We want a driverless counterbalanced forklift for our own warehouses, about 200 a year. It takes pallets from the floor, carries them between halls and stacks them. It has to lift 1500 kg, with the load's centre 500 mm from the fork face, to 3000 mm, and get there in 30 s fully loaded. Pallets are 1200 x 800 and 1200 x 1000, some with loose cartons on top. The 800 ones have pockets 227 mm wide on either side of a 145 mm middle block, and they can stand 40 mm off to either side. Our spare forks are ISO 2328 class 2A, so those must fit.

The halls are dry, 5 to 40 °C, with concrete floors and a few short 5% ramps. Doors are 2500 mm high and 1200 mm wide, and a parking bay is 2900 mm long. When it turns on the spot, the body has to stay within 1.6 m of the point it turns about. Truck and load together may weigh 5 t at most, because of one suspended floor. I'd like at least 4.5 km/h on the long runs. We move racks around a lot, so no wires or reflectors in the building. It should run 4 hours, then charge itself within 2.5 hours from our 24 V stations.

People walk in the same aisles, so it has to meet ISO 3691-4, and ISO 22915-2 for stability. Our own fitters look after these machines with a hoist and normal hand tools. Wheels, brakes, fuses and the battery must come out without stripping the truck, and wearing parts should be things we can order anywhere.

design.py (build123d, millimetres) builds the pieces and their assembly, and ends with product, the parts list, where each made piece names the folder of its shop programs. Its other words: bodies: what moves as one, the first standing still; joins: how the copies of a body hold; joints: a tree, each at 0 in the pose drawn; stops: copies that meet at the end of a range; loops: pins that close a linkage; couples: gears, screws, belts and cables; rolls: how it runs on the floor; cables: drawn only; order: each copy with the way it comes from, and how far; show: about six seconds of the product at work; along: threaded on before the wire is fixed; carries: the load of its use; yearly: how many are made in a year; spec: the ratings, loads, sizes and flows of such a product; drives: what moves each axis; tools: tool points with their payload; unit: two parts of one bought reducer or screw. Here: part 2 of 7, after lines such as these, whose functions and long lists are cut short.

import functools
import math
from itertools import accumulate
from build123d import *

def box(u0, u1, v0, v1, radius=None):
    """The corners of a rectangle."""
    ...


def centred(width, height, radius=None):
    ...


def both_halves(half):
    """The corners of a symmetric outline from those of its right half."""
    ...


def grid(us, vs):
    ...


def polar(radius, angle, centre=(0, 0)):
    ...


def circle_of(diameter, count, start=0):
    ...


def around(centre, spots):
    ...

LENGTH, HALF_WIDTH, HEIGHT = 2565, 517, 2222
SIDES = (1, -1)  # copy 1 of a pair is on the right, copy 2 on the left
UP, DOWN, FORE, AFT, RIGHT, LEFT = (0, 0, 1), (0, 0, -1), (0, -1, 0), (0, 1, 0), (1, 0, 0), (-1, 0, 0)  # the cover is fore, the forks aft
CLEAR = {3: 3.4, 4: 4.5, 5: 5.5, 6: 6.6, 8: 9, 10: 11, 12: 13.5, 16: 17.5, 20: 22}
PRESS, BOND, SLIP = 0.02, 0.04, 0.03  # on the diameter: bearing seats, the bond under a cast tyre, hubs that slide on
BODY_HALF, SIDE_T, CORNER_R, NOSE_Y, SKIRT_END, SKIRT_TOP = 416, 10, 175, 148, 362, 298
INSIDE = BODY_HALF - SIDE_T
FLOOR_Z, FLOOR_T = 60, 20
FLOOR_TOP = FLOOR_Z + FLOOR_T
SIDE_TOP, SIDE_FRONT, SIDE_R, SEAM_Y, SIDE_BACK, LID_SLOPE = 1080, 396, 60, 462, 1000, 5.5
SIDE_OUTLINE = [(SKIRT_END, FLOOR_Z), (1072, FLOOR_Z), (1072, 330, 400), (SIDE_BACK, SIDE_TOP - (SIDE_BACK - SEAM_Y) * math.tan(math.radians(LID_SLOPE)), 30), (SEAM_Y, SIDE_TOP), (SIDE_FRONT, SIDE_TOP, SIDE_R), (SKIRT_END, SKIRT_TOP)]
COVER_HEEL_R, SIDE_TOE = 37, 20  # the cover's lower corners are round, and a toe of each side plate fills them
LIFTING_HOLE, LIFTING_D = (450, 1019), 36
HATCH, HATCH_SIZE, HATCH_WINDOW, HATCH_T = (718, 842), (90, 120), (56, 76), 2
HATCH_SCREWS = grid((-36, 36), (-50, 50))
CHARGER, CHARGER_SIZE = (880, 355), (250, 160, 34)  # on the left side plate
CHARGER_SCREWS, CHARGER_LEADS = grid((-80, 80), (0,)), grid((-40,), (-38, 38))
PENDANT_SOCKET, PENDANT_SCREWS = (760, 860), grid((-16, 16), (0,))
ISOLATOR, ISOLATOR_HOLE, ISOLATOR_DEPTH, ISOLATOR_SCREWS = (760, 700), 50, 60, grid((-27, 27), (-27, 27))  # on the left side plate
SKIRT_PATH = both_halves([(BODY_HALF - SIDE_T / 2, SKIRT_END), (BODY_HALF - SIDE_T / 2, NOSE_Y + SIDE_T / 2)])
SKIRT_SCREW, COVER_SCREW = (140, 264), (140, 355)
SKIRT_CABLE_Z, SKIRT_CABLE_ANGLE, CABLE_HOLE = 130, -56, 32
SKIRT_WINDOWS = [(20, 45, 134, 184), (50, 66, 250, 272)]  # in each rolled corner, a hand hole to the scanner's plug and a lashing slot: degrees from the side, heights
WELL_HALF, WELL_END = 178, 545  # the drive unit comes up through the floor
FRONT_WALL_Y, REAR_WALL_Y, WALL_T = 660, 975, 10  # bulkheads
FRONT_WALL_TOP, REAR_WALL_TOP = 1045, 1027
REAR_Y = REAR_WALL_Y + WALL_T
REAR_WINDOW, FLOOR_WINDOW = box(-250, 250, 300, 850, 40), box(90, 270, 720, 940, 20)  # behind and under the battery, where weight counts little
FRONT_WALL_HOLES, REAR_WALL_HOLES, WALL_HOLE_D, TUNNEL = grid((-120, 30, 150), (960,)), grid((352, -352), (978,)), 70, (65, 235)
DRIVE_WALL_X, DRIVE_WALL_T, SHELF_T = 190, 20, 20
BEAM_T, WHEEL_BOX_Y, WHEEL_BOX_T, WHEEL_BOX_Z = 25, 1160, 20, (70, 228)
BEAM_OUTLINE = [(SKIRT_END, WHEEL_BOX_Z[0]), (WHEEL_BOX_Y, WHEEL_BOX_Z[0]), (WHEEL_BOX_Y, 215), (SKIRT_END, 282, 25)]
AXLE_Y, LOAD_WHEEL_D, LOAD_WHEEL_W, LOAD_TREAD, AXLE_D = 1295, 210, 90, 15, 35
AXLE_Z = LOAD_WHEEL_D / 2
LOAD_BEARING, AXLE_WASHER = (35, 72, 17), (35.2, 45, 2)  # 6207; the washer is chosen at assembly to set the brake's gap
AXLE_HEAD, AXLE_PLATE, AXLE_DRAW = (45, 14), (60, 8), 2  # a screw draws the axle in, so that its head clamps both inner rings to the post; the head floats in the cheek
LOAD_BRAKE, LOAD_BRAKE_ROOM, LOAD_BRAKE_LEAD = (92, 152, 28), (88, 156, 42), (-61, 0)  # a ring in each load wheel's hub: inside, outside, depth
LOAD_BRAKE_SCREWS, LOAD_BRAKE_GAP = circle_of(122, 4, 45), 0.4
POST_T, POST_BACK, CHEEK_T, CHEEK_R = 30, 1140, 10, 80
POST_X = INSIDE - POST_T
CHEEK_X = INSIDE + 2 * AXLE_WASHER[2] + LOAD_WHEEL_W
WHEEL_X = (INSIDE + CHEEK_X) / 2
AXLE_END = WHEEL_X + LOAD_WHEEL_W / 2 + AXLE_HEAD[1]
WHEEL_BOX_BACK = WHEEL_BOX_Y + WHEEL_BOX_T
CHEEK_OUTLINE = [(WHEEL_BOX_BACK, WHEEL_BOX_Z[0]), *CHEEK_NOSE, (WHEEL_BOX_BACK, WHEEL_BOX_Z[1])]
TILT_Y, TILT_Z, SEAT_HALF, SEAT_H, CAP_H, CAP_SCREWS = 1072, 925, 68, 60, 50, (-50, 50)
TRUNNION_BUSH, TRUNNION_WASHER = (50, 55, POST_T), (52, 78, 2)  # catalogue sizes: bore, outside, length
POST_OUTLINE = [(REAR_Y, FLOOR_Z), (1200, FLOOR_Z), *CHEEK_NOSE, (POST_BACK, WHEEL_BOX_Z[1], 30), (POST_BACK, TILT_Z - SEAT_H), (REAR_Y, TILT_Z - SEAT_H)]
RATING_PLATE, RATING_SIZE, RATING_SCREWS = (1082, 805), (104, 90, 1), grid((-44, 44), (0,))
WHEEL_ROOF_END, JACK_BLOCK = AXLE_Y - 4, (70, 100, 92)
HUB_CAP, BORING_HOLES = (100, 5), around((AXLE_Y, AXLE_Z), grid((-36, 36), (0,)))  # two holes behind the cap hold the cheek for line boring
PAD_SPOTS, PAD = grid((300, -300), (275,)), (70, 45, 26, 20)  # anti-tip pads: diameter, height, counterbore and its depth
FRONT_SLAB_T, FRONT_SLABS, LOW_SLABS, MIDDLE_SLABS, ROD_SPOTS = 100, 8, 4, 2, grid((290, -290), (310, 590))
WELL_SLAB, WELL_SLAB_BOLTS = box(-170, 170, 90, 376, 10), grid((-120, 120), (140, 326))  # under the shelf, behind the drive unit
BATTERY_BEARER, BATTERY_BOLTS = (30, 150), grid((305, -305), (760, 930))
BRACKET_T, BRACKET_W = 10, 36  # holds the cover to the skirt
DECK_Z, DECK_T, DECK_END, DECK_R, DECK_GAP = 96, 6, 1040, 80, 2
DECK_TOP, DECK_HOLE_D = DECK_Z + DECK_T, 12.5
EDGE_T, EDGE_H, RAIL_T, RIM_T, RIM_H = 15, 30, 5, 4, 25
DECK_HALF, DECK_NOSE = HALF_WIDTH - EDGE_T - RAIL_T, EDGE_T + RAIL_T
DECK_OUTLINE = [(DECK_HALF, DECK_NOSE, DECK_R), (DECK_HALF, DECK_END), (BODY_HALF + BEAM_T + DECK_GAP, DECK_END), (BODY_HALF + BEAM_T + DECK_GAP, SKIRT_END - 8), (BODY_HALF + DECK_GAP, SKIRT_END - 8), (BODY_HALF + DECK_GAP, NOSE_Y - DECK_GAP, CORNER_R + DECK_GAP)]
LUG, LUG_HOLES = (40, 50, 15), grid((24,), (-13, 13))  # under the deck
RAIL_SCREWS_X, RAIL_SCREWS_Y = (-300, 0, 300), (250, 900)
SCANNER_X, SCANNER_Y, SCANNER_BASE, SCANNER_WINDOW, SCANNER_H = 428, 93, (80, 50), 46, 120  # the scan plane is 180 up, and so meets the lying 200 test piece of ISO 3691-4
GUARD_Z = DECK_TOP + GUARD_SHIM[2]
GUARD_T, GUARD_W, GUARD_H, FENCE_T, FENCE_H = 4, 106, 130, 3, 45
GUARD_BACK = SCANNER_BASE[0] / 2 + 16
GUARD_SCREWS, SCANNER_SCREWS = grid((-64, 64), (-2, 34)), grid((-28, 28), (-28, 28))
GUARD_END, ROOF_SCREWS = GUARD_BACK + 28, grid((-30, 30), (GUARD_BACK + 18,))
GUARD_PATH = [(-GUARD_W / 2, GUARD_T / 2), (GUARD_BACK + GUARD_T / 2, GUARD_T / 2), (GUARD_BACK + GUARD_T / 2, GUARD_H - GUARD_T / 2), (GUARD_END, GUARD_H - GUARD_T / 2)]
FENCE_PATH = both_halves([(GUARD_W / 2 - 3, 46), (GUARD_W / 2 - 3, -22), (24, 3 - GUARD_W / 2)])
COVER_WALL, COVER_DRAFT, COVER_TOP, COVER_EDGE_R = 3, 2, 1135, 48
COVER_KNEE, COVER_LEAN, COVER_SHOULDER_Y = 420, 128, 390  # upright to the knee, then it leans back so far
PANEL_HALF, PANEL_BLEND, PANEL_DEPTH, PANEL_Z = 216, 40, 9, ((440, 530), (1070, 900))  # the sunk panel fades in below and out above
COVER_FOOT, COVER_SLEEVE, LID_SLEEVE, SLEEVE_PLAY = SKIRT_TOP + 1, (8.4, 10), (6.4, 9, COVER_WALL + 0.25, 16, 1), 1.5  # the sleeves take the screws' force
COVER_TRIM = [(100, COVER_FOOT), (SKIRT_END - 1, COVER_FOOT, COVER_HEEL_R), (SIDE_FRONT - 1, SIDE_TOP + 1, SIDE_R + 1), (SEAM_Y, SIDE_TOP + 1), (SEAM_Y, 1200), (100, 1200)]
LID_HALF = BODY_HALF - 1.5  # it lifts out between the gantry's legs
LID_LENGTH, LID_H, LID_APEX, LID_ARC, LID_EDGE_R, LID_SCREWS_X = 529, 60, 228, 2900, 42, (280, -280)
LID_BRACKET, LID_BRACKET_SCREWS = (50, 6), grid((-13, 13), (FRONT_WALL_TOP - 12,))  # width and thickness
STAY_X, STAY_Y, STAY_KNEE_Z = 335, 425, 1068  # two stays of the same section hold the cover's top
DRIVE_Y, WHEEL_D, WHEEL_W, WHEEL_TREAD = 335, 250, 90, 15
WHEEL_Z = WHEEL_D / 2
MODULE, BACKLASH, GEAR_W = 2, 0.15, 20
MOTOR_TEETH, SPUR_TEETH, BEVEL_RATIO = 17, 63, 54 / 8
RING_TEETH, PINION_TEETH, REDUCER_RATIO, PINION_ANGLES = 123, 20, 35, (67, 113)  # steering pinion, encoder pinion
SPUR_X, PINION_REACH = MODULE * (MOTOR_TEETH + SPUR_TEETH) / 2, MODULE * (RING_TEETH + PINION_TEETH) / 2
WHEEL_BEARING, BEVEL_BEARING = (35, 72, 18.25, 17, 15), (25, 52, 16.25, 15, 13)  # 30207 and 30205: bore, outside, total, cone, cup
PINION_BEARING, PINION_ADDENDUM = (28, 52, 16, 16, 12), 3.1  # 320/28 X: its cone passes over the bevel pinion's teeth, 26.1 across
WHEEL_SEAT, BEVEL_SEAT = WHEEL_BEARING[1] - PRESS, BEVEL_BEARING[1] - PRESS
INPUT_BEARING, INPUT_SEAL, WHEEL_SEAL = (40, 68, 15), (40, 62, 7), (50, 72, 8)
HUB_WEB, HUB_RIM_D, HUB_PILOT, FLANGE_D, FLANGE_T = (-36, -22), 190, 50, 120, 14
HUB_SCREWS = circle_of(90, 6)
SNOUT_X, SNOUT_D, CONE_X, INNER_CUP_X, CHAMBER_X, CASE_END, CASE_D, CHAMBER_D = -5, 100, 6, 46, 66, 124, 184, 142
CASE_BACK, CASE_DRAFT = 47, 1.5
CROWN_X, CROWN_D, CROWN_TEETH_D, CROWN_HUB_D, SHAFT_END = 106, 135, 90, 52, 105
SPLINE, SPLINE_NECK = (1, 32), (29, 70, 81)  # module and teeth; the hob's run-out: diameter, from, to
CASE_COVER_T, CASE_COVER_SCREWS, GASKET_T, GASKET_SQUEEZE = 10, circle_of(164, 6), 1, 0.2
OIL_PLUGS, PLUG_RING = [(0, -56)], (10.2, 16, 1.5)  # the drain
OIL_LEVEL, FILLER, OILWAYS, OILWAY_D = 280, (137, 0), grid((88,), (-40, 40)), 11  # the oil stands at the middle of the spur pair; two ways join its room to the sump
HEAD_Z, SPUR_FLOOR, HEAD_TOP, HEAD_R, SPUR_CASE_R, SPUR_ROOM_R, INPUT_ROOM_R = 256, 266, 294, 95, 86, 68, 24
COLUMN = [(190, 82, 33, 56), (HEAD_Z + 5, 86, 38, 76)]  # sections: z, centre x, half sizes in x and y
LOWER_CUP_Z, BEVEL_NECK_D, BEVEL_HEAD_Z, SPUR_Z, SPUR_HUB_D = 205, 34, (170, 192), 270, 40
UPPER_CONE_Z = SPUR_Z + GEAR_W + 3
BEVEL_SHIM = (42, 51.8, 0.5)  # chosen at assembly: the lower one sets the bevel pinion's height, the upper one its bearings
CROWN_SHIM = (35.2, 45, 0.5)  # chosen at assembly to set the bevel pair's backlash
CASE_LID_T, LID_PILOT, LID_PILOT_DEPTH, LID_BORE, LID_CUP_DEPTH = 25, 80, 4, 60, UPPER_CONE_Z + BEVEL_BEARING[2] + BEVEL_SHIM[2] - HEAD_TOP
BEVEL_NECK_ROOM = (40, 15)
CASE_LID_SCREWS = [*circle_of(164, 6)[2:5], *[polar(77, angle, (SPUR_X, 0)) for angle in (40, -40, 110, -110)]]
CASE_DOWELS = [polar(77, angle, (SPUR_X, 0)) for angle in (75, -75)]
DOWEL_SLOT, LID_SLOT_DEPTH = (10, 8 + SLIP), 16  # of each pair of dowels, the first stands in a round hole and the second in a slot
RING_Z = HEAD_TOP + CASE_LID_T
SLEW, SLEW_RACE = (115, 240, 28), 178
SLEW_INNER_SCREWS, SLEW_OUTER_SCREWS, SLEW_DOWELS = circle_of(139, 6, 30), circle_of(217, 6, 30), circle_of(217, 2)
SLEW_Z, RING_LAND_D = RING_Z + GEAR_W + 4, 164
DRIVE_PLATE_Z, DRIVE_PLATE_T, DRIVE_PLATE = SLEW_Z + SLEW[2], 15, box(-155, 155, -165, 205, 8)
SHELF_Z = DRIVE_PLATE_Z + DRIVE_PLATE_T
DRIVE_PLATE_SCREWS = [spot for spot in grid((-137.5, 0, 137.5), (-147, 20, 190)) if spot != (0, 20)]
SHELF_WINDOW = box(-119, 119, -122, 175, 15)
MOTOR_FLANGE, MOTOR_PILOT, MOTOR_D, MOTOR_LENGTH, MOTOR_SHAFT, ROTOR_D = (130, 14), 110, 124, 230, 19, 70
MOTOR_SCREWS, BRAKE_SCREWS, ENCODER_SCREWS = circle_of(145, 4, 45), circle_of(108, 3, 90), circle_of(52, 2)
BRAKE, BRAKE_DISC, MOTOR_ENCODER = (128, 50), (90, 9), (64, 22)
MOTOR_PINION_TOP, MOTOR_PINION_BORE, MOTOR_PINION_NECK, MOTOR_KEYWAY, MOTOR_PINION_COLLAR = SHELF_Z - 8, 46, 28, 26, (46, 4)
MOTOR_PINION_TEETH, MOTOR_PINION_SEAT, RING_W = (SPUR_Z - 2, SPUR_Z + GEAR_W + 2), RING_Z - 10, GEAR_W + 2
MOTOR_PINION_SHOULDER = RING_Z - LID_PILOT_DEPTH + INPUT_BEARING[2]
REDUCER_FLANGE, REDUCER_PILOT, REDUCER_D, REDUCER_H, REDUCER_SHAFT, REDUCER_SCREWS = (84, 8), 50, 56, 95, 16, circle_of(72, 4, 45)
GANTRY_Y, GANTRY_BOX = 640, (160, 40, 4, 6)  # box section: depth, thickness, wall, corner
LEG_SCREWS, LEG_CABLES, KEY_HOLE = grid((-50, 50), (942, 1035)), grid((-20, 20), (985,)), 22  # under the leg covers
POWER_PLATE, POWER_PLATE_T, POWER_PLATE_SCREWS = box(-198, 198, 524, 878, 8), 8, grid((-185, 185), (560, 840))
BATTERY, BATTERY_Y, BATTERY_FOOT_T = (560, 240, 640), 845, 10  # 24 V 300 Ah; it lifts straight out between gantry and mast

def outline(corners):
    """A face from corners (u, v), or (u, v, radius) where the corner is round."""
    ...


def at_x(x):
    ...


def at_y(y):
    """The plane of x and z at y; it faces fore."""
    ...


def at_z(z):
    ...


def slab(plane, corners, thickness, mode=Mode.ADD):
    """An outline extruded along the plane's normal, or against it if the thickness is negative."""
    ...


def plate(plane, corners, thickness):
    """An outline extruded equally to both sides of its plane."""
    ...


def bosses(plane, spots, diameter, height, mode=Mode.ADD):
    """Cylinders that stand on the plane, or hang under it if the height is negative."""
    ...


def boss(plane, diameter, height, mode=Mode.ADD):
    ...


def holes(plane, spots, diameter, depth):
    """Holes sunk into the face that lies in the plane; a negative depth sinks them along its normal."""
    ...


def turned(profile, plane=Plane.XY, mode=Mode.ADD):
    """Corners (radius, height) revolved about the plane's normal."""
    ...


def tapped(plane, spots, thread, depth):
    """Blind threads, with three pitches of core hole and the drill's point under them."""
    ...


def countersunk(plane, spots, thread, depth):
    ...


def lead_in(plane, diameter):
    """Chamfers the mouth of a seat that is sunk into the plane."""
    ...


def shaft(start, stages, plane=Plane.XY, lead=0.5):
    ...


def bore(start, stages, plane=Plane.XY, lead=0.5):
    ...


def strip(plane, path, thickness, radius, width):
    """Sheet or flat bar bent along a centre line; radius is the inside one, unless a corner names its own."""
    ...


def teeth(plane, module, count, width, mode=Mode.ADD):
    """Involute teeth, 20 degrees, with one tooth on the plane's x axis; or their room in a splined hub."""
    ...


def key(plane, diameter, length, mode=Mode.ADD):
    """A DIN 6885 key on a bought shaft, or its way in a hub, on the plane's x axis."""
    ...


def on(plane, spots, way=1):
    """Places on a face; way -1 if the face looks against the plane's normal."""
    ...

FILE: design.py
def make_ball_ring(size, outer):
    """The outer ring, or the inner ring with its balls, of a sealed ball bearing (bore, outside, width)."""
    inside, outside, width = size
    race, ball = inside / 2 + 0.16 * (outside - inside) + 0.05 * outer, width / 5
    track = [(race, 0), (race, width / 2 - ball), (race + ball, width / 2), (race, width / 2 + ball), (race, width)]
    with BuildPart() as ring:
        turned([*track, *[(size[outer] / 2, z) for z in (width, 0)]])
    return ring.part


def make_taper_ring(size, outer):
    """The cup, or the cone with its rollers, of a taper roller bearing; the cup's back is on z = 0."""
    inside, outside, total, cone, cup = size
    small, slope = 0.41 * outside, math.tan(math.radians(14))
    with BuildPart() as ring:
        if outer:
            turned([(small + 0.04, 0), (outside / 2, 0), (outside / 2, cup), (small + 0.04 + slope * cup, cup)])
        else:
            turned([(inside / 2, total - cone), (small + slope * (total - cone), total - cone), (small + slope * cup, cup), (0.66 * inside, total), (inside / 2, total)])
    return ring.part


def make_lip_seal(inside, outside, width):
    with BuildPart() as seal:
        turned([(outside / 2, 0), (outside / 2, width), (outside / 2 - 2, width), (outside / 2 - 2, 2), (inside / 2 + 3, 2), (inside / 2 + 3, width - 1), (inside / 2, width - 1), (inside / 2, width - 3), (inside / 2 + 1, 0)])
    return seal.part


def make_grommet(hole, wall):
    """A rubber bush that is pushed into a hole."""
    return make_flanged_bush(hole - 4, hole + 0.9, wall, hole + 6, 2)


def make_grease_nipple():
    with BuildPart() as nipple:
        slab(Plane.XY, circle_of(9 / math.cos(math.pi / 6), 6), 3)
        shaft(-6, [(8, 0), (5, 6), (6.5, 10)])
    return nipple.part


def make_flanged_bush(inside, outside, length, flange, rim):
    """The flange lies under z = 0, the bush stands on it."""
    with BuildPart() as bush:
        shaft(-rim, [(flange, 0), (outside, length)])
        bore(-rim, [(inside, length)])
    return bush.part


# ---- Chassis
def make_floor():
    with BuildPart() as floor:
        plan = [(WELL_HALF, WELL_END, 20), (WELL_HALF, NOSE_Y + SIDE_T), (INSIDE, NOSE_Y + SIDE_T, CORNER_R - SIDE_T), (INSIDE, REAR_Y)]
        slab(Plane.XY, both_halves(plan), FLOOR_T)
        for side in SIDES:
            slab(Plane.XY, [(side * u, v, radius) for u, v, radius in FLOOR_WINDOW], FLOOR_T, Mode.SUBTRACT)
        for spots, thread in ((ROD_SPOTS, 20), (PAD_SPOTS, 12)):
            holes(at_z(FLOOR_T), spots, thread, FLOOR_T)
    return floor.part


def make_side_plate(side):
    face = at_x(SIDE_T / 2)
    with BuildPart() as panel:
        plate(Plane.YZ, SIDE_OUTLINE, SIDE_T)
        plate(Plane.YZ, box(SKIRT_END - SIDE_TOE, SIDE_FRONT, SKIRT_TOP, SKIRT_TOP + 2 * COVER_HEEL_R), SIDE_T)
        slab(face, [(NOSE_Y, SKIRT_TOP), (SKIRT_END, SKIRT_TOP, COVER_HEEL_R + 1), (SIDE_FRONT, SIDE_TOP), (NOSE_Y, SIDE_TOP)], -SIDE_T, Mode.SUBTRACT)
        holes(face, [LIFTING_HOLE], LIFTING_D, SIDE_T)
        holes(face, around((GANTRY_Y, 0), LEG_SCREWS), 10, SIDE_T)
        holes(face, around((GANTRY_Y, 0), LEG_CABLES[:1]), CABLE_HOLE, SIDE_T)
        if side > 0:
            slab(face, [(*around(HATCH, [c])[0], 8) for c in centred(*HATCH_WINDOW)], -SIDE_T, Mode.SUBTRACT)
            holes(face, around(HATCH, HATCH_SCREWS), 4, SIDE_T)
        else:
            holes(face, around(CHARGER, CHARGER_SCREWS), 8, SIDE_T)
            holes(face, around(CHARGER, CHARGER_LEADS), CABLE_HOLE, SIDE_T)
            holes(face, [PENDANT_SOCKET], 18, SIDE_T)
            holes(face, around(PENDANT_SOCKET, PENDANT_SCREWS), 4, SIDE_T)
            holes(face, [ISOLATOR], ISOLATOR_HOLE, SIDE_T)
            holes(face, around(ISOLATOR, ISOLATOR_SCREWS), 5, SIDE_T)
    return panel.part


def skirt_corner(side, out=0):
    """The cable hole in the skirt's rolled corner, and the way out there."""
    across, along = polar(1, SKIRT_CABLE_ANGLE)
    way = Vector(side * across, along, 0)
    return Vector(side * (BODY_HALF - CORNER_R), NOSE_Y + CORNER_R, SKIRT_CABLE_Z) + way * (CORNER_R + out), way


def make_skirt():
    with BuildPart() as skirt:
        strip(at_z(FLOOR_Z), SKIRT_PATH, SIDE_T, CORNER_R - SIDE_T, SKIRT_TOP - FLOOR_Z)
        holes(at_y(NOSE_Y), both_halves([SKIRT_SCREW]), CLEAR[8], SIDE_T)
        for side in SIDES:
            point, way = skirt_corner(side)
            holes(Plane(point, z_dir=way), [(0, 0)], CABLE_HOLE, 2 * SIDE_T)
            corner = Axis((side * (BODY_HALF - CORNER_R), NOSE_Y + CORNER_R, 0), (0, 0, -side))
            for start, end, low, high in SKIRT_WINDOWS:
                window = outline(box(side * (INSIDE - 1), side * (BODY_HALF + 1), low, high)).moved(at_y(NOSE_Y + CORNER_R).location)
                revolve(window.rotate(corner, start), corner, end - start, mode=Mode.SUBTRACT)
    return skirt.part


def bracket_spots(x):
    """The screws of a pair of lid brackets or cover stays in the front bulkhead."""
    return [spot for side in SIDES for spot in around((side * x, 0), LID_BRACKET_SCREWS)]


def make_front_bulkhead():
    with BuildPart() as wall:
        slab(at_y(0), box(-INSIDE, INSIDE, FLOOR_TOP, FRONT_WALL_TOP), -WALL_T)
        holes(at_y(0), FRONT_WALL_HOLES, WALL_HOLE_D, WALL_T)
        holes(at_y(0), POWER_PLATE_SCREWS, 8, WALL_T)
        holes(at_y(0), WELL_SLAB_BOLTS, CLEAR[12], WALL_T)
        holes(at_y(0), bracket_spots(LID_SCREWS_X[0]) + bracket_spots(STAY_X), 6, WALL_T)
    return wall.part


def make_rear_bulkhead():
    with BuildPart() as wall:
        slab(at_y(0), both_halves([(*TUNNEL, 30), (TUNNEL[0], FLOOR_TOP), (INSIDE, FLOOR_TOP), (INSIDE, REAR_WALL_TOP)]), -WALL_T)
        holes(at_y(0), REAR_WALL_HOLES, WALL_HOLE_D, WALL_T)
        slab(at_y(0), REAR_WINDOW, -WALL_T, Mode.SUBTRACT)
    return wall.part


def make_drive_wall():
    with BuildPart() as wall:
        plate(Plane.YZ, box(NOSE_Y + SIDE_T, FRONT_WALL_Y, FLOOR_TOP, SHELF_Z), DRIVE_WALL_T)
    return wall.part


def make_drive_shelf():
    half = DRIVE_WALL_X + DRIVE_WALL_T / 2
    with BuildPart() as shelf:
        slab(Plane.XY, box(-half, half, NOSE_Y + SIDE_T - DRIVE_Y, FRONT_WALL_Y - DRIVE_Y), SHELF_T)
        slab(Plane.XY, SHELF_WINDOW, SHELF_T, Mode.SUBTRACT)
        holes(at_z(SHELF_T), DRIVE_PLATE_SCREWS, CLEAR[12], SHELF_T)
    return shelf.part


def make_side_beam():
    with BuildPart() as beam:
        plate(Plane.YZ, BEAM_OUTLINE, BEAM_T)
    return beam.part


def make_mast_post(side):
    with BuildPart() as post:
        plate(Plane.YZ, POST_OUTLINE, POST_T)
        holes(at_x(POST_T / 2), [(AXLE_Y, AXLE_Z)], AXLE_D, POST_T)
        holes(at_x(POST_T / 2), around((AXLE_Y, AXLE_Z), [*LOAD_BRAKE_SCREWS, LOAD_BRAKE_LEAD]), CLEAR[8], POST_T)
        if side > 0:
            tapped(at_x(POST_T / 2), around(RATING_PLATE, RATING_SCREWS), 4, 10)
    return post.part


def make_wheel_box_front():
    with BuildPart() as front:
        slab(at_y(0), box(-(CHEEK_X + CHEEK_T - INSIDE) / 2, (CHEEK_X + CHEEK_T - INSIDE) / 2, *WHEEL_BOX_Z), -WHEEL_BOX_T)
    return front.part


def make_wheel_cheek():
    with BuildPart() as cheek:
        plate(Plane.YZ, CHEEK_OUTLINE, CHEEK_T)
        holes(at_x(CHEEK_T / 2), [(AXLE_Y, AXLE_Z)], AXLE_HEAD[0], CHEEK_T)
        holes(at_x(CHEEK_T / 2), BORING_HOLES, CLEAR[6], CHEEK_T)
    return cheek.part


def make_wheel_roof():
    with BuildPart() as roof:
        slab(Plane.XY, box((INSIDE - CHEEK_X) / 2, (CHEEK_X - INSIDE) / 2, WHEEL_BOX_BACK, WHEEL_ROOF_END), -CHEEK_T)
    return roof.part


def make_jack_block():
    with BuildPart() as block:
        slab(Plane.XY, centred(*JACK_BLOCK[:2], 8), JACK_BLOCK[2])
    return block.part


def make_trunnion_seat():
    with BuildPart() as seat:
        plate(Plane.YZ, box(-SEAT_HALF, SEAT_HALF, -SEAT_H, 0), POST_T)
        boss(at_x(-POST_T / 2), TRUNNION_BUSH[1], POST_T, Mode.SUBTRACT)
        tapped(Plane.XY, grid((0,), CAP_SCREWS), 12, 24)
    return seat.part


def make_trunnion_cap():
    with BuildPart() as cap:
        plate(Plane.YZ, box(-SEAT_HALF, SEAT_HALF, 0, CAP_H), POST_T)
        boss(at_x(-POST_T / 2), TRUNNION_BUSH[1], POST_T, Mode.SUBTRACT)
        holes(at_z(CAP_H), grid((0,), CAP_SCREWS), CLEAR[12], CAP_H)
    return cap.part


def load_hub_blank():
    _, seat, width = LOAD_BEARING
    with BuildPart(mode=Mode.PRIVATE) as hub:
        shaft(0, [(LOAD_WHEEL_D - 2 * LOAD_TREAD - BOND, LOAD_WHEEL_W)], lead=1)
        bore(0, [(seat - PRESS, width), (seat - 10, LOAD_WHEEL_W - width), (seat - PRESS, LOAD_WHEEL_W)])
    return hub.part


def make_load_wheel_hub():
    inside, outside, depth = LOAD_BRAKE_ROOM
    with BuildPart() as hub:
        add(load_hub_blank())
        turned(box(inside / 2, outside / 2, 0, depth), mode=Mode.SUBTRACT)
        countersunk(at_z(LOAD_WHEEL_W), LOAD_BRAKE_SCREWS, 6, LOAD_WHEEL_W - depth)
    return hub.part


def make_load_brake_body():
    """The magnet ring with its springs; it lies on the mast post."""
    inside, outside, depth = LOAD_BRAKE
    with BuildPart() as body:
        turned(box(inside / 2, outside / 2, INSIDE - WHEEL_X + LOAD_WHEEL_W / 2, depth))
        tapped(at_z(INSIDE - WHEEL_X + LOAD_WHEEL_W / 2), LOAD_BRAKE_SCREWS, 8, -18)
    return body.part


def make_load_brake_disc():
    """The disc pack with its carrier; it lies on the floor of the hub's pocket."""
    inside, outside, depth = LOAD_BRAKE
    with BuildPart() as disc:
        turned(box(inside / 2, outside / 2, depth + LOAD_BRAKE_GAP, LOAD_BRAKE_ROOM[2]))
        holes(at_z(LOAD_BRAKE_ROOM[2]), LOAD_BRAKE_SCREWS, 6, 13)
    return disc.part


def make_tyre(diameter, tread, width):
    with BuildPart() as tyre:
        turned([(diameter / 2 - tread, 0), (diameter / 2, 0, 5), (diameter / 2, width, 5), (diameter / 2 - tread, width)])
    return tyre.part


def make_load_axle():
    (head, head_h), length = AXLE_HEAD, AXLE_END - POST_X - AXLE_DRAW
    with BuildPart() as axle:
        shaft(-length, [(AXLE_D - 0.02, -head_h), (head - 0.06, 0)], lead=1)
        tapped(Plane.XY, [(0, 0)], 6, 14)
        tapped(at_z(-length), [(0, 0)], 10, -24)
    return axle.part


def make_axle_disc(size, thread):
    """The hub cap on an axle's head, or the plate at its inner end."""
    with BuildPart() as disc:
        boss(Plane.XY, *size)
        countersunk(at_z(size[1]), [(0, 0)], thread, size[1])
    return disc.part


def make_anti_tip_pad():
    diameter, height, sink, depth = PAD
    with BuildPart() as pad:
        shaft(0, [(diameter, height)], lead=3)
        bore(0, [(sink, height - depth), (CLEAR[12], height)])
    return pad.part


def make_side_ballast(corners):
    """Turned over, the same slab serves the left stack."""
    with BuildPart() as ballast:
        plate(Plane.XY, corners, FRONT_SLAB_T)
        holes(at_z(FRONT_SLAB_T / 2), ROD_SPOTS[:2], CLEAR[20], FRONT_SLAB_T)
    return ballast.part


def make_well_ballast():
    with BuildPart() as ballast:
        slab(at_y(0), WELL_SLAB, FRONT_SLAB_T)
        tapped(at_y(0), WELL_SLAB_BOLTS, 12, -26)
    return ballast.part


def make_battery_bearer():
    thickness, height = BATTERY_BEARER
    with BuildPart() as bearer:
        slab(Plane.XY, centred(thickness, BATTERY[1]), height)
        tapped(at_z(height), around((-BATTERY_BOLTS[0][0], -BATTERY_Y), BATTERY_BOLTS[:2]), 16, 30)
    return bearer.part


def make_isolator():
    with BuildPart() as isolator:
        slab(Plane.XY, centred(70, 70, 6), 4)
        shaft(-ISOLATOR_DEPTH, [(ISOLATOR_HOLE - 2, 0), (24, 14)])
        turned([(0, 14), (23, 14), (23, 30, 8), (0, 30)])
        holes(at_z(4), ISOLATOR_SCREWS, CLEAR[5], 4)
    return isolator.part


def make_cover_bracket():
    with BuildPart() as bracket:
        slab(at_y(0), box(-BRACKET_W / 2, BRACKET_W / 2, SKIRT_SCREW[1] - BRACKET_W / 2, COVER_SCREW[1] + BRACKET_W / 2, 5), -BRACKET_T)
        holes(at_y(0), [(0, SKIRT_SCREW[1]), (0, COVER_SCREW[1])], 8, BRACKET_T)
    return bracket.part


def make_hatch():
    with BuildPart() as hatch:
        slab(Plane.XY, centred(*HATCH_SIZE, 12), HATCH_T)
        holes(at_z(HATCH_T), HATCH_SCREWS, CLEAR[4], HATCH_T)
    return hatch.part


def make_rating_plate():
    with BuildPart() as tag:
        slab(Plane.XY, centred(*RATING_SIZE[:2], 4), RATING_SIZE[2])
        holes(at_z(RATING_SIZE[2]), RATING_SCREWS, CLEAR[4], RATING_SIZE[2])
    return tag.part


def make_hole_plug():
    with BuildPart() as plug:
        shaft(-SIDE_T, [(LIFTING_D + 0.8, 0), (LIFTING_D + 10, 3)], lead=1)
        boss(Plane.XY, LIFTING_D - 4, -SIDE_T, Mode.SUBTRACT)
    return plug.part


def make_charging_block():
    width, height, depth = CHARGER_SIZE
    with BuildPart() as block:
        extrude(outline(centred(width, height)), amount=depth - 4, taper=25)
        holes(at_z(depth), CHARGER_SCREWS, CLEAR[8], depth)
        holes(at_z(depth), CHARGER_SCREWS, 18, depth - 10)
        holes(at_z(depth), CHARGER_LEADS, 12, depth)
    return block.part


def make_charging_strip():
    with BuildPart() as contact:
        slab(at_z(CHARGER_SIZE[2]), centred(CHARGER_SIZE[0] - 50, 36, 3), -4)
        bosses(at_z(CHARGER_SIZE[2] - 4), [(CHARGER_LEADS[0][0], 0)], 12, -CHARGER_SIZE[2] + 6)
    return contact.part


def make_pendant_socket():
    with BuildPart() as socket:
        slab(Plane.XY, centred(44, 26, 6), 3)
        shaft(-SIDE_T - 8, [(17, 3), (20, 16)])
        holes(at_z(16), [(0, 0)], 15, 10)
        holes(at_z(3), PENDANT_SCREWS, CLEAR[4], 3)
    return socket.part


# ---- Bumper
def bumper_path(out):
    """A line round the bumper, so far outside the deck's edge."""
    return both_halves([(DECK_HALF + out, DECK_END), (DECK_HALF + out, DECK_NOSE - out)])


def rail_screw_places(out):
    z = DECK_Z - RIM_H / 2
    return on(at_y(DECK_NOSE - out), grid(RAIL_SCREWS_X, (z,)), -1) + [place for side in SIDES for place in on(at_x(side * (DECK_HALF + out)), grid(RAIL_SCREWS_Y, (z,)), -side)]


def spots_of(places):
    return [tuple(place.position)[:2] for place in places]


def make_bumper_deck():
    with BuildPart() as deck:
        slab(Plane.XY, both_halves(DECK_OUTLINE), DECK_T)
        holes(at_z(DECK_T), spots_of(PLACES["Deck screw"]), CLEAR[6], DECK_T)
        holes(at_z(DECK_T), spots_of(PLACES["Guard screw"]), 6, DECK_T)
        holes(at_z(DECK_T), spots_of(PLACES["Scanner screw"]) + [EDGE_LEAD], DECK_HOLE_D, DECK_T)
    return deck.part


def make_bumper_rim():
    with BuildPart() as rim:
        strip(at_z(DECK_Z), bumper_path(-RIM_T / 2), RIM_T, DECK_R - RIM_T, -RIM_H)
        for place in rail_screw_places(-RIM_T):
            holes(Plane(place), [(0, 0)], CLEAR[4], RIM_T)
        holes(at_y(DECK_NOSE), [(EDGE_LEAD[0], DECK_Z - RIM_H / 2)], 9, RIM_T)
    return rim.part


def make_edge_rail():
    with BuildPart() as rail:
        strip(at_z(DECK_TOP + 1), bumper_path(RAIL_T / 2), RAIL_T, DECK_R, -EDGE_H - 2)
        for place in rail_screw_places(0):
            holes(Plane(place), [(0, 0)], 4, RAIL_T)
    return rail.part


def make_edge_rubber():
    inside, top = DECK_HALF + RAIL_T, DECK_TOP
    with BuildPart() as rubber:
        with BuildLine():
            line = FilletPolyline(*bumper_path(RAIL_T), radius=DECK_R + RAIL_T)
        section = outline([(inside, top), (inside, top - EDGE_H), (HALF_WIDTH, top - EDGE_H, 12), (HALF_WIDTH, top, 12)])
        sweep(section.moved(at_y(DECK_END).location), Wire(line.edges()))
    return rubber.part


def make_bumper_lug():
    reach, width, thickness = LUG
    with BuildPart() as lug:
        slab(Plane.XY, box(0, reach, -width / 2, width / 2), -thickness)
        holes(Plane.XY, LUG_HOLES, 6, thickness)
    return lug.part


def round_nose(plane, width, depth):
    """Cuts the free end of a bracket's foot or roof to a half circle."""
    for side in SIDES:
        slab(plane, [(0, -width / 2), (side * width / 2, -width / 2, width / 2 - 0.5), (side * width / 2, 0), (side * width, 0), (side * width, -width), (0, -width)], depth, Mode.SUBTRACT)


def make_scanner_guard():
    with BuildPart() as guard:
        strip(at_x(-GUARD_W / 2), GUARD_PATH, GUARD_T, GUARD_T, GUARD_W)
        holes(at_z(GUARD_H), ROOF_SCREWS, 4, GUARD_T)
        slab(Plane.XY, box(-74, 74, -12, 44, 8), GUARD_T)
        for side in SIDES:
            slab(Plane.XY, [(side * 25, -GUARD_W / 2), (side * GUARD_W / 2, -GUARD_W / 2), (side * GUARD_W / 2, -23)], GUARD_T, Mode.SUBTRACT)
        holes(at_z(GUARD_T), GUARD_SCREWS, CLEAR[6], GUARD_T)
        holes(at_z(GUARD_T), SCANNER_SCREWS, CLEAR[5], GUARD_T)
        holes(at_y(GUARD_BACK), [(0, SKIRT_CABLE_Z - GUARD_Z)], 18, GUARD_T)
    return guard.part


def make_scanner_roof():
    with BuildPart() as roof:
        slab(Plane.XY, both_halves([(GUARD_W / 2, -GUARD_W / 2, GUARD_W / 2 - 0.5), (GUARD_W / 2, GUARD_END, 12)]), GUARD_T)
        holes(at_z(GUARD_T), ROOF_SCREWS, CLEAR[4], GUARD_T)
    return roof.part


def make_scanner_fence():
    with BuildPart() as fence:
        strip(Plane.XY, FENCE_PATH, FENCE_T, FENCE_T, FENCE_H)
    return fence.part


def make_scanner_base():
    width, height = SCANNER_BASE
    with BuildPart() as base:
        slab(Plane.XY, both_halves([(width / 2, width / 2, 4), (width / 2, -width / 2, 26)]), height - 10)
        boss(at_z(height - 10), width, 10)
        bosses(at_y(width / 2), [(0, SKIRT_CABLE_Z - GUARD_Z - GUARD_T)], 14, -12)
        tapped(Plane.XY, SCANNER_SCREWS, 5, -10)
    return base.part


def make_scanner_window():
    with BuildPart() as window:
        turned([(0, SCANNER_BASE[1]), (36, SCANNER_BASE[1]), (42, SCANNER_BASE[1] + SCANNER_WINDOW), (0, SCANNER_BASE[1] + SCANNER_WINDOW)])
    return window.part


def make_scanner_top():
    with BuildPart() as top:
        shaft(SCANNER_BASE[1] + SCANNER_WINDOW, [(88, SCANNER_H)], lead=2)
    return top.part


# ---- Red covers
def blend(value, start, end):
    share = min(max((value - start) / (end - start), 0), 1)
    return share * share * (3 - 2 * share)


def cover_plan(z, nose, dish, inset, crown):
    """The cover's outline at one height: the front with its sunk panel, an elliptic corner, and a side that flares for draft."""
    flat, wide, deep = BODY_HALF - CORNER_R, CORNER_R - 2, min(CORNER_R, COVER_SHOULDER_Y - nose)
    sunk = lambda x: dish * blend(x, PANEL_HALF, PANEL_HALF - PANEL_BLEND)
    half = [(Vector(x, nose + sunk(x)), Vector(sunk(x - 0.5) - sunk(x + 0.5), 1)) for x in (0, 45, 85, 115, 138, 154, 166, *range(PANEL_HALF - PANEL_BLEND, PANEL_HALF + 1, 8), PANEL_HALF + 12)]
    for angle in map(math.radians, (2, 6, 12, 20, 30, 41, 52, 63, 73, 81, 90 - COVER_DRAFT)):
        half.append((Vector(flat + wide * math.sin(angle), nose + deep * (1 - math.cos(angle))), Vector(-deep * math.sin(angle), wide * math.cos(angle))))
    draft, (last, normal) = math.tan(math.radians(COVER_DRAFT)), half[-1]
    half += [(last + Vector(draft, 1) * (SEAM_Y + 30 - last.Y) * share, Vector(-1, 0)) for share in (0.15, 0.38, 0.67, 1)]
    points = [point + normal.normalized() * inset for point, normal in half]
    line = [Vector(side * p.X, p.Y, z + crown * draft * (p.Y - SEAM_Y)) for side, run in ((-1, points[:0:-1]), (1, points)) for p in run]
    spacing = (45, 40, 30, 23, 16, 12, 10, 8, 8, 8, 8, 8, 12, 19, 12, 18, 24, 29, 32, 32, 31, 28, 23, 20, 22, 32, 41, 46)
    return Wire([Edge.make_spline(line, parameters=[0, *accumulate(spacing[::-1] + spacing)]), Edge.make_line(line[-1], line[0])])


@functools.cache
def cover_body(wall):
    """The solid under the cover's outer skin or, with a wall, under its inner skin."""
    shoulder, rows = COVER_TOP - COVER_EDGE_R, []
    nose = lambda z: NOSE_Y + COVER_LEAN * max((z - COVER_KNEE) / (shoulder - COVER_KNEE), 0) ** 1.5
    for z in range(shoulder, SKIRT_TOP - 50, -22):
        rows.insert(0, (z, nose(z), PANEL_DEPTH * blend(z, *PANEL_Z[0]) * blend(z, *PANEL_Z[1]), wall, blend(z, shoulder - 200, shoulder)))
    for angle in map(math.radians, (18, 35, 51, 66, 79, 89)):
        rise = COVER_EDGE_R * math.sin(angle)
        rows.append((shoulder + rise - wall * math.sin(angle), nose(shoulder + rise), 0, COVER_EDGE_R - (COVER_EDGE_R - wall) * math.cos(angle), 1))
    return Solid.make_loft([cover_plan(*row) for row in rows])


def make_front_cover():
    with BuildPart() as cover:
        add(cover_body(0))
        add(cover_body(COVER_WALL), mode=Mode.SUBTRACT)
        slab(at_x(-HALF_WIDTH), COVER_TRIM, 2 * HALF_WIDTH, Mode.INTERSECT)
        holes(at_y(NOSE_Y - 1), both_halves([COVER_SCREW]), COVER_SLEEVE[1] + SLEEVE_PLAY, 2 * COVER_WALL)
        holes(Plane(COVER_ROOF).offset(1), grid((STAY_X, -STAY_X), (0,)), LID_SLEEVE[1] + SLEEVE_PLAY, 2 * COVER_WALL)
    return cover.part


def lid_body(wall):
    """The solid under the lid's outer or inner skin; it runs on past the seam and below the rim."""
    below, draft = 30, 3
    flare = below * math.tan(math.radians(draft)) - wall
    with BuildPart(mode=Mode.PRIVATE) as body:
        extrude(outline(box(-LID_HALF - flare, LID_HALF + flare, -70 - flare, LID_LENGTH + flare, 48 + flare)).moved(Pos(0, 0, -below)), amount=LID_H + below + 5, taper=draft)
        bosses(at_x(-HALF_WIDTH), [(LID_APEX, LID_H - LID_ARC)], 2 * (LID_ARC - wall), 2 * HALF_WIDTH, Mode.INTERSECT)
        fillet(body.faces().sort_by(Axis.Z)[-1].edges(), LID_EDGE_R - wall)
    return body.part

def make_lid():
    with BuildPart() as lid:
        add(lid_body(0))
        add(lid_body(COVER_WALL), mode=Mode.SUBTRACT)
        slab(Plane.XY, box(-HALF_WIDTH, HALF_WIDTH, 0, 2 * LID_LENGTH), 2 * LID_H, Mode.INTERSECT)
        holes(at_z(LID_H), grid(LID_SCREWS_X, (LID_APEX,)), LID_SLEEVE[1] + SLEEVE_PLAY, 2 * COVER_WALL)
    return lid.part


def lid_bracket_path():
    """Up the front bulkhead's back, then aft along the lid's underside."""
    thickness = LID_BRACKET[1]
    seat = (LID * Pos(0, LID_APEX, LID_H - COVER_WALL - thickness / 2 - 0.1)).position
    along = lambda y: (y, seat.Z - (y - seat.Y) * math.tan(math.radians(LID_SLOPE)))
    upright = FRONT_WALL_Y + WALL_T + thickness / 2
    return [(upright, FRONT_WALL_TOP - 26), along(upright), along(seat.Y + 18)]


def make_lid_bracket():
    width, thickness = LID_BRACKET
    with BuildPart() as bracket:
        strip(at_x(-width / 2), lid_bracket_path(), thickness, thickness, width)
        holes(Plane(LID * Pos(0, LID_APEX, LID_H)), [(0, 0)], 6, 20)
        holes(at_y(FRONT_WALL_Y + WALL_T), LID_BRACKET_SCREWS, CLEAR[6], thickness)
    return bracket.part


def cover_stay_path():
    """Up the front bulkhead's face, fore over the pump, then along the underside of the cover's top."""
    thickness = LID_BRACKET[1]
    along = lambda reach: tuple((COVER_ROOF * Pos(0, reach, -COVER_WALL - thickness / 2 - 0.1)).position)[1:]
    upright = FRONT_WALL_Y - thickness / 2
    return [(upright, FRONT_WALL_TOP - 26), (upright, STAY_KNEE_Z), along(18), along(-18)]


def make_cover_stay():
    width, thickness = LID_BRACKET
    with BuildPart() as stay:
        strip(at_x(-width / 2), cover_stay_path(), thickness, thickness, width)
        holes(Plane(COVER_ROOF), [(0, 0)], 6, 20)
        holes(at_y(FRONT_WALL_Y - thickness), LID_BRACKET_SCREWS, CLEAR[6], thickness)
    return stay.part


# ---- Drive and steering unit
def dowel_slot(plane, dowels, depth):
    """The second dowel's slot: it points at the first."""
    (u0, v0), (u1, v1) = dowels
    with BuildSketch(mode=Mode.PRIVATE) as slot:
        with Locations((u1, v1)):
            SlotOverall(*DOWEL_SLOT, rotation=math.degrees(math.atan2(v1 - v0, u1 - u0)))
    extrude(slot.sketch.moved(plane.location), amount=abs(depth), dir=plane.z_dir * math.copysign(1, -depth), mode=Mode.SUBTRACT)


def wheel_axis(x=0):
    return Plane((x, 0, WHEEL_Z), (0, 1, 0), RIGHT)


def case_plan():
    """The outline of the gearbox's head and lid: two circles and their tangents."""
    lean = math.degrees(math.acos((HEAD_R - SPUR_CASE_R) / SPUR_X))
    large, small = [polar(HEAD_R, angle) for angle in (lean, 180, -lean)], [polar(SPUR_CASE_R, angle, (SPUR_X, 0)) for angle in (-lean, 0, lean)]
    return Face(Wire([Edge.make_three_point_arc(*large), Edge.make_line(large[2], small[0]), Edge.make_three_point_arc(*small), Edge.make_line(small[2], large[0])]))


def gearbox_shell(stock=0):
    """The housing's outside, parted at y = 0; stock lies, with its draft, on the three faces that are machined."""
    draft = math.tan(math.radians(CASE_DRAFT))
    extra = lambda reach: stock + draft * reach * bool(stock)
    with BuildPart(mode=Mode.PRIVATE) as drum:
        turned([(0, SNOUT_X - extra(200)), (SNOUT_D / 2, SNOUT_X - extra(200)), (SNOUT_D / 2 + 3, CASE_BACK, 6), (CASE_D / 2, CASE_BACK + 4, 10), (CASE_D / 2, CASE_END + extra(200)), (0, CASE_END + extra(200))], wheel_axis())
        if stock:
            ends = [(SNOUT_X - extra(SNOUT_D / 2 - abs(y)), y) for y in (100, 0, -100)] + [(CASE_END + extra(CASE_D / 2 - abs(y)), y) for y in (-100, 0, 100)]
            slab(Plane.XY, ends, HEAD_Z, Mode.INTERSECT)
    with BuildPart(mode=Mode.PRIVATE) as shell:
        extrude(case_plan().moved(Pos(0, 0, HEAD_Z)), amount=HEAD_TOP - HEAD_Z + 10, dir=UP)
        ridge = [(0, HEAD_TOP + extra(100))] if stock else []
        slab(at_x(-200), [(-100, HEAD_Z + 100 * draft), (0, HEAD_Z), (100, HEAD_Z + 100 * draft), (100, HEAD_TOP + stock), *ridge, (-100, HEAD_TOP + stock)], 400, Mode.INTERSECT)
        loft([Face(Wire([Edge.make_ellipse(across, along)])).moved(Pos(x, 0, z) * Rot(0, 0, 90)) for z, x, along, across in COLUMN])
        add(drum.part)
    return shell.part


def make_gearbox_housing():
    cup_x = CONE_X + WHEEL_BEARING[2]
    with BuildPart() as housing:
        add(gearbox_shell())
        bore(SNOUT_X, [(WHEEL_SEAT, cup_x), (WHEEL_BEARING[1] - 10, INNER_CUP_X), (WHEEL_SEAT, CHAMBER_X), (CHAMBER_D, CASE_END)], wheel_axis(), 0)
        holes(at_z(HEAD_TOP), [(SPUR_X, 0)], 2 * SPUR_ROOM_R, HEAD_TOP - SPUR_FLOOR)
        holes(at_z(HEAD_TOP), [(0, 0)], 2 * INPUT_ROOM_R, HEAD_TOP - SPUR_FLOOR)
        holes(at_z(HEAD_TOP), [(SPUR_X, 0)], BEVEL_SEAT, HEAD_TOP - LOWER_CUP_Z + BEVEL_SHIM[2])
        holes(at_z(LOWER_CUP_Z), [(SPUR_X, 0)], *BEVEL_NECK_ROOM)
        lead_in(Plane((SPUR_X, 0, SPUR_FLOOR)), BEVEL_SEAT)
        lead_in(wheel_axis(CHAMBER_X), WHEEL_SEAT)
        lead_in(Plane(wheel_axis(SNOUT_X).origin, z_dir=LEFT), WHEEL_SEAT)
        holes(at_z(SPUR_FLOOR), OILWAYS, OILWAY_D, SPUR_FLOOR - WHEEL_Z - 45)
        holes(at_x(SPUR_X + SPUR_CASE_R), [(0, OIL_LEVEL)], 10, SPUR_CASE_R / 2)
        tapped(at_z(HEAD_TOP), CASE_LID_SCREWS, 8, 18)
        holes(at_z(HEAD_TOP), CASE_DOWELS, 8, 12)
        tapped(wheel_axis(CASE_END), CASE_COVER_SCREWS, 8, 16)
    return housing.part


def make_gearbox_lid():
    top = at_z(CASE_LID_T)
    with BuildPart() as lid:
        extrude(case_plan(), amount=CASE_LID_T, dir=UP)
        holes(top, [(0, 0)], LID_PILOT, LID_PILOT_DEPTH)  # its floor shuts the input bearing in
        holes(top, [(0, 0)], LID_BORE, CASE_LID_T)
        lead_in(top, LID_PILOT)
        holes(top, [FILLER], 12, CASE_LID_T)
        holes(Plane.XY, [(SPUR_X, 0)], BEVEL_SEAT, -LID_CUP_DEPTH)
        lead_in(Plane((SPUR_X, 0, 0), z_dir=DOWN), BEVEL_SEAT)
        countersunk(top, CASE_LID_SCREWS, 8, CASE_LID_T)
        holes(top, CASE_DOWELS[:1], 8, CASE_LID_T)
        dowel_slot(Plane.XY, CASE_DOWELS, -LID_SLOT_DEPTH)
        tapped(top, SLEW_INNER_SCREWS, 10, 15)
    return lid.part


def make_gearbox_cover():
    with BuildPart() as cover:
        boss(Plane.XY, CASE_D, CASE_COVER_T)
        holes(at_z(CASE_COVER_T), CASE_COVER_SCREWS, CLEAR[8], CASE_COVER_T)
        holes(at_z(CASE_COVER_T), OIL_PLUGS, 10, CASE_COVER_T)
    return cover.part


def make_gearbox_gasket():
    with BuildPart() as gasket:
        turned(box(CHAMBER_D / 2, CASE_D / 2, 0, GASKET_T))
        holes(at_z(GASKET_T), CASE_COVER_SCREWS, CLEAR[8], GASKET_T)
    return gasket.part


def make_wheel_shaft():
    web, flange, (neck, seat_end, spline) = HUB_WEB[1], HUB_WEB[1] + FLANGE_T, SPLINE_NECK
    with BuildPart() as axle:
        shaft(web - 10, [(HUB_PILOT - 0.04, web), (FLANGE_D, flange), (WHEEL_SEAL[0], CONE_X), (WHEEL_BEARING[0] + PRESS, seat_end), (neck, SHAFT_END)], lead=1)
        teeth(at_z(spline), *SPLINE, SHAFT_END - spline)
        holes(at_z(flange), HUB_SCREWS, 10, FLANGE_T)
        tapped(at_z(SHAFT_END), [(0, 0)], 12, 24)
    return axle.part


def make_drive_wheel_hub():
    with BuildPart() as hub:
        shaft(-WHEEL_W / 2, [(WHEEL_D - 2 * WHEEL_TREAD - BOND, WHEEL_W / 2)], lead=1)
        bore(-WHEEL_W / 2, [(FLANGE_D + 10, HUB_WEB[0]), (HUB_PILOT, HUB_WEB[1]), (HUB_RIM_D, WHEEL_W / 2)], lead=1)
        holes(at_z(HUB_WEB[1]), HUB_SCREWS, CLEAR[10], HUB_WEB[1] - HUB_WEB[0])
    return hub.part


def bevel_cone(reach):
    """The radius over the bevel pinion's teeth, so far from the wheel's axis."""
    return reach / BEVEL_RATIO + PINION_ADDENDUM


def make_crown_wheel():
    start, face = INNER_CUP_X + WHEEL_BEARING[2] + CROWN_SHIM[2], lambda reach: SPUR_X + bevel_cone(reach) + 0.5
    with BuildPart() as crown:
        turned([(0, start), (CROWN_HUB_D / 2, start), (CROWN_HUB_D / 2, CROWN_X - 10), (CROWN_TEETH_D / 2, CROWN_X - 10), (CROWN_TEETH_D / 2, face(CROWN_TEETH_D / 2)), (CROWN_D / 2, face(CROWN_D / 2)), (CROWN_D / 2, CROWN_X), (0, CROWN_X)])
        holes(at_z(start), [(0, 0)], WHEEL_BEARING[0] + PRESS + SLIP, start - SPLINE_NECK[2] + 1)
        teeth(at_z(start), *SPLINE, CROWN_X - start, Mode.SUBTRACT)
    return crown.part


def make_bevel_pinion():
    (tip, heel), (lower, upper) = BEVEL_HEAD_Z, (bearing[0] + PRESS / 2 for bearing in (PINION_BEARING, BEVEL_BEARING))
    with BuildPart() as pinion:
        turned([(0, tip), (bevel_cone(tip - WHEEL_Z), tip), (bevel_cone(heel - WHEEL_Z), heel), (bevel_cone(heel - WHEEL_Z), heel + 3), (0, heel + 3)])
        shaft(heel + 3, [(lower, LOWER_CUP_Z + PINION_BEARING[2]), (BEVEL_NECK_D, SPUR_Z), (upper, UPPER_CONE_Z + BEVEL_BEARING[3] - 0.5)])
        key(at_z(SPUR_Z), BEVEL_BEARING[0], GEAR_W)
    return pinion.part


def make_spur_wheel():
    with BuildPart() as wheel:
        teeth(Plane.XY, MODULE, SPUR_TEETH, GEAR_W)
        boss(at_z(GEAR_W), SPUR_HUB_D, UPPER_CONE_Z - SPUR_Z - GEAR_W)
        bore(0, [(BEVEL_BEARING[0], UPPER_CONE_Z - SPUR_Z)])
        key(Plane.XY, BEVEL_BEARING[0], UPPER_CONE_Z - SPUR_Z, Mode.SUBTRACT)
    return wheel.part


def make_motor_pinion():
    """The gearbox's input shaft: it stays in its own bearing, and the motor's keyed shaft slides into it."""
    (low, high), top, (collar, collar_h), seat = MOTOR_PINION_TEETH, MOTOR_PINION_TOP, MOTOR_PINION_COLLAR, INPUT_BEARING[0] + PRESS
    with BuildPart() as pinion:
        teeth(at_z(low), MODULE, MOTOR_TEETH, high - low)
        boss(at_z(high), MOTOR_PINION_NECK, MOTOR_PINION_SEAT - high)
        shaft(MOTOR_PINION_SEAT, [(seat, MOTOR_PINION_SHOULDER), (collar, MOTOR_PINION_SHOULDER + collar_h), (INPUT_SEAL[0], top)], lead=(seat - MODULE * (MOTOR_TEETH + 2)) / 2)  # the lead-in starts at the teeth's tips
        holes(at_z(top), [(0, 0)], MOTOR_SHAFT, MOTOR_PINION_BORE)
        lead_in(at_z(top), MOTOR_SHAFT)
        key(at_z(top), MOTOR_SHAFT, -MOTOR_KEYWAY, Mode.SUBTRACT)
    return pinion.part


def make_ring_gear():
    foot, land = -LID_PILOT_DEPTH, SLEW_Z - RING_Z
    with BuildPart() as ring:
        teeth(at_z(0), MODULE, RING_TEETH, RING_W)
        shaft(foot, [(LID_PILOT - 0.04, 0), (RING_LAND_D, land), (SLEW[0] - 0.04, land + 8)])
        bore(foot, [(INPUT_BEARING[1] - PRESS, foot + INPUT_BEARING[2]), (INPUT_SEAL[1] - 4, land - 2), (INPUT_SEAL[1], land + 8)])
        holes(at_z(land), SLEW_INNER_SCREWS, CLEAR[10], land)
    return ring.part


def make_slewing_ring(outer):
    inside, outside, width = SLEW
    race = [(SLEW_RACE / 2, 0), (SLEW_RACE / 2, width / 2 - 7), (SLEW_RACE / 2 + 7, width / 2), (SLEW_RACE / 2, width / 2 + 7), (SLEW_RACE / 2, width)]
    with BuildPart() as ring:
        if outer:
            turned([(outside / 2, width), (outside / 2, 0), *[(r + 0.1, z) for r, z in race]])
            holes(at_z(width), SLEW_OUTER_SCREWS, 10, width)
            holes(at_z(width), SLEW_DOWELS, 8, 12)
        else:
            turned([(inside / 2, width - 1), (inside / 2, 0), *race[:-1], (SLEW_RACE / 2, width - 1)])
            holes(at_z(width), SLEW_INNER_SCREWS, CLEAR[10], width)
            holes(at_z(width), SLEW_INNER_SCREWS, 17.5, 12)
    return ring.part


def make_drive_plate():
    top, pinions = at_z(DRIVE_PLATE_T), [polar(PINION_REACH, angle) for angle in PINION_ANGLES]
    with BuildPart() as base:
        slab(Plane.XY, DRIVE_PLATE, DRIVE_PLATE_T)
        holes(top, [(0, 0)], MOTOR_PILOT, DRIVE_PLATE_T)
        holes(top, pinions, REDUCER_PILOT, DRIVE_PLATE_T)
        holes(top, SLEW_OUTER_SCREWS, CLEAR[10], DRIVE_PLATE_T)
        holes(top, SLEW_DOWELS[:1], 8, DRIVE_PLATE_T)
        dowel_slot(top, SLEW_DOWELS, DRIVE_PLATE_T)
        for spots, thread in ((DRIVE_PLATE_SCREWS, 12), (MOTOR_SCREWS, 8), *[(around(pinion, REDUCER_SCREWS), 5) for pinion in pinions]):
            holes(top, spots, thread, DRIVE_PLATE_T)
    return base.part


def make_traction_stator():
    side, flange = MOTOR_FLANGE
    with BuildPart() as motor:
        slab(Plane.XY, centred(side, side, 10), flange)
        shaft(-5, [(MOTOR_PILOT - 0.04, 0), (MOTOR_D, MOTOR_LENGTH)])
        for turn in range(0, 360, 90):
            for rib in (-18, -6, 6, 18):
                slab(at_z(flange).rotated((0, 0, turn)), box(MOTOR_D / 2 - 6, side / 2 + 2, rib - 2, rib + 2), MOTOR_LENGTH - 90)
        slab(at_z(MOTOR_LENGTH - 64), box(-42, 42, 40, 88, 5), 52)
        bore(-5, [(MOTOR_SHAFT + 0.1, 30), (ROTOR_D + 1, MOTOR_LENGTH - 30), (MOTOR_SHAFT + 0.1, MOTOR_LENGTH)], lead=0)
        holes(at_z(flange), MOTOR_SCREWS, CLEAR[8], flange)
        tapped(at_z(MOTOR_LENGTH), BRAKE_SCREWS, 6, 14)
    return motor.part


def make_traction_rotor():
    with BuildPart() as rotor:
        shaft(-8 - MOTOR_PINION_BORE + 6, [(MOTOR_SHAFT - SLIP, 30.1), (ROTOR_D, MOTOR_LENGTH - 30.1), (MOTOR_SHAFT, MOTOR_LENGTH + BRAKE[1] + 10)])
        key(at_z(-10), MOTOR_SHAFT, -22)
        key(at_z(MOTOR_LENGTH + 8), MOTOR_SHAFT, BRAKE_DISC[1])
    return rotor.part


def make_brake_body():
    diameter, height = BRAKE
    with BuildPart() as body:
        shaft(0, [(diameter, height)], lead=1)
        bore(0, [(30, 7.8), (BRAKE_DISC[0] + 2, 8.2 + BRAKE_DISC[1]), (30, height)], lead=0)
        holes(at_z(height), BRAKE_SCREWS, CLEAR[6], height)
        tapped(at_z(height), ENCODER_SCREWS, 4, 10)
    return body.part


def make_brake_disc():
    with BuildPart() as disc:
        turned(box(MOTOR_SHAFT / 2, BRAKE_DISC[0] / 2, 8, 8 + BRAKE_DISC[1]))
        key(at_z(8), MOTOR_SHAFT, BRAKE_DISC[1], Mode.SUBTRACT)
    return disc.part


def make_motor_encoder():
    diameter, height = MOTOR_ENCODER
    with BuildPart() as encoder:
        shaft(0, [(diameter, 4), (40, height)])
        boss(Plane.XY, MOTOR_SHAFT + 3, 11, Mode.SUBTRACT)
        holes(at_z(4), ENCODER_SCREWS, CLEAR[4], 4)
    return encoder.part
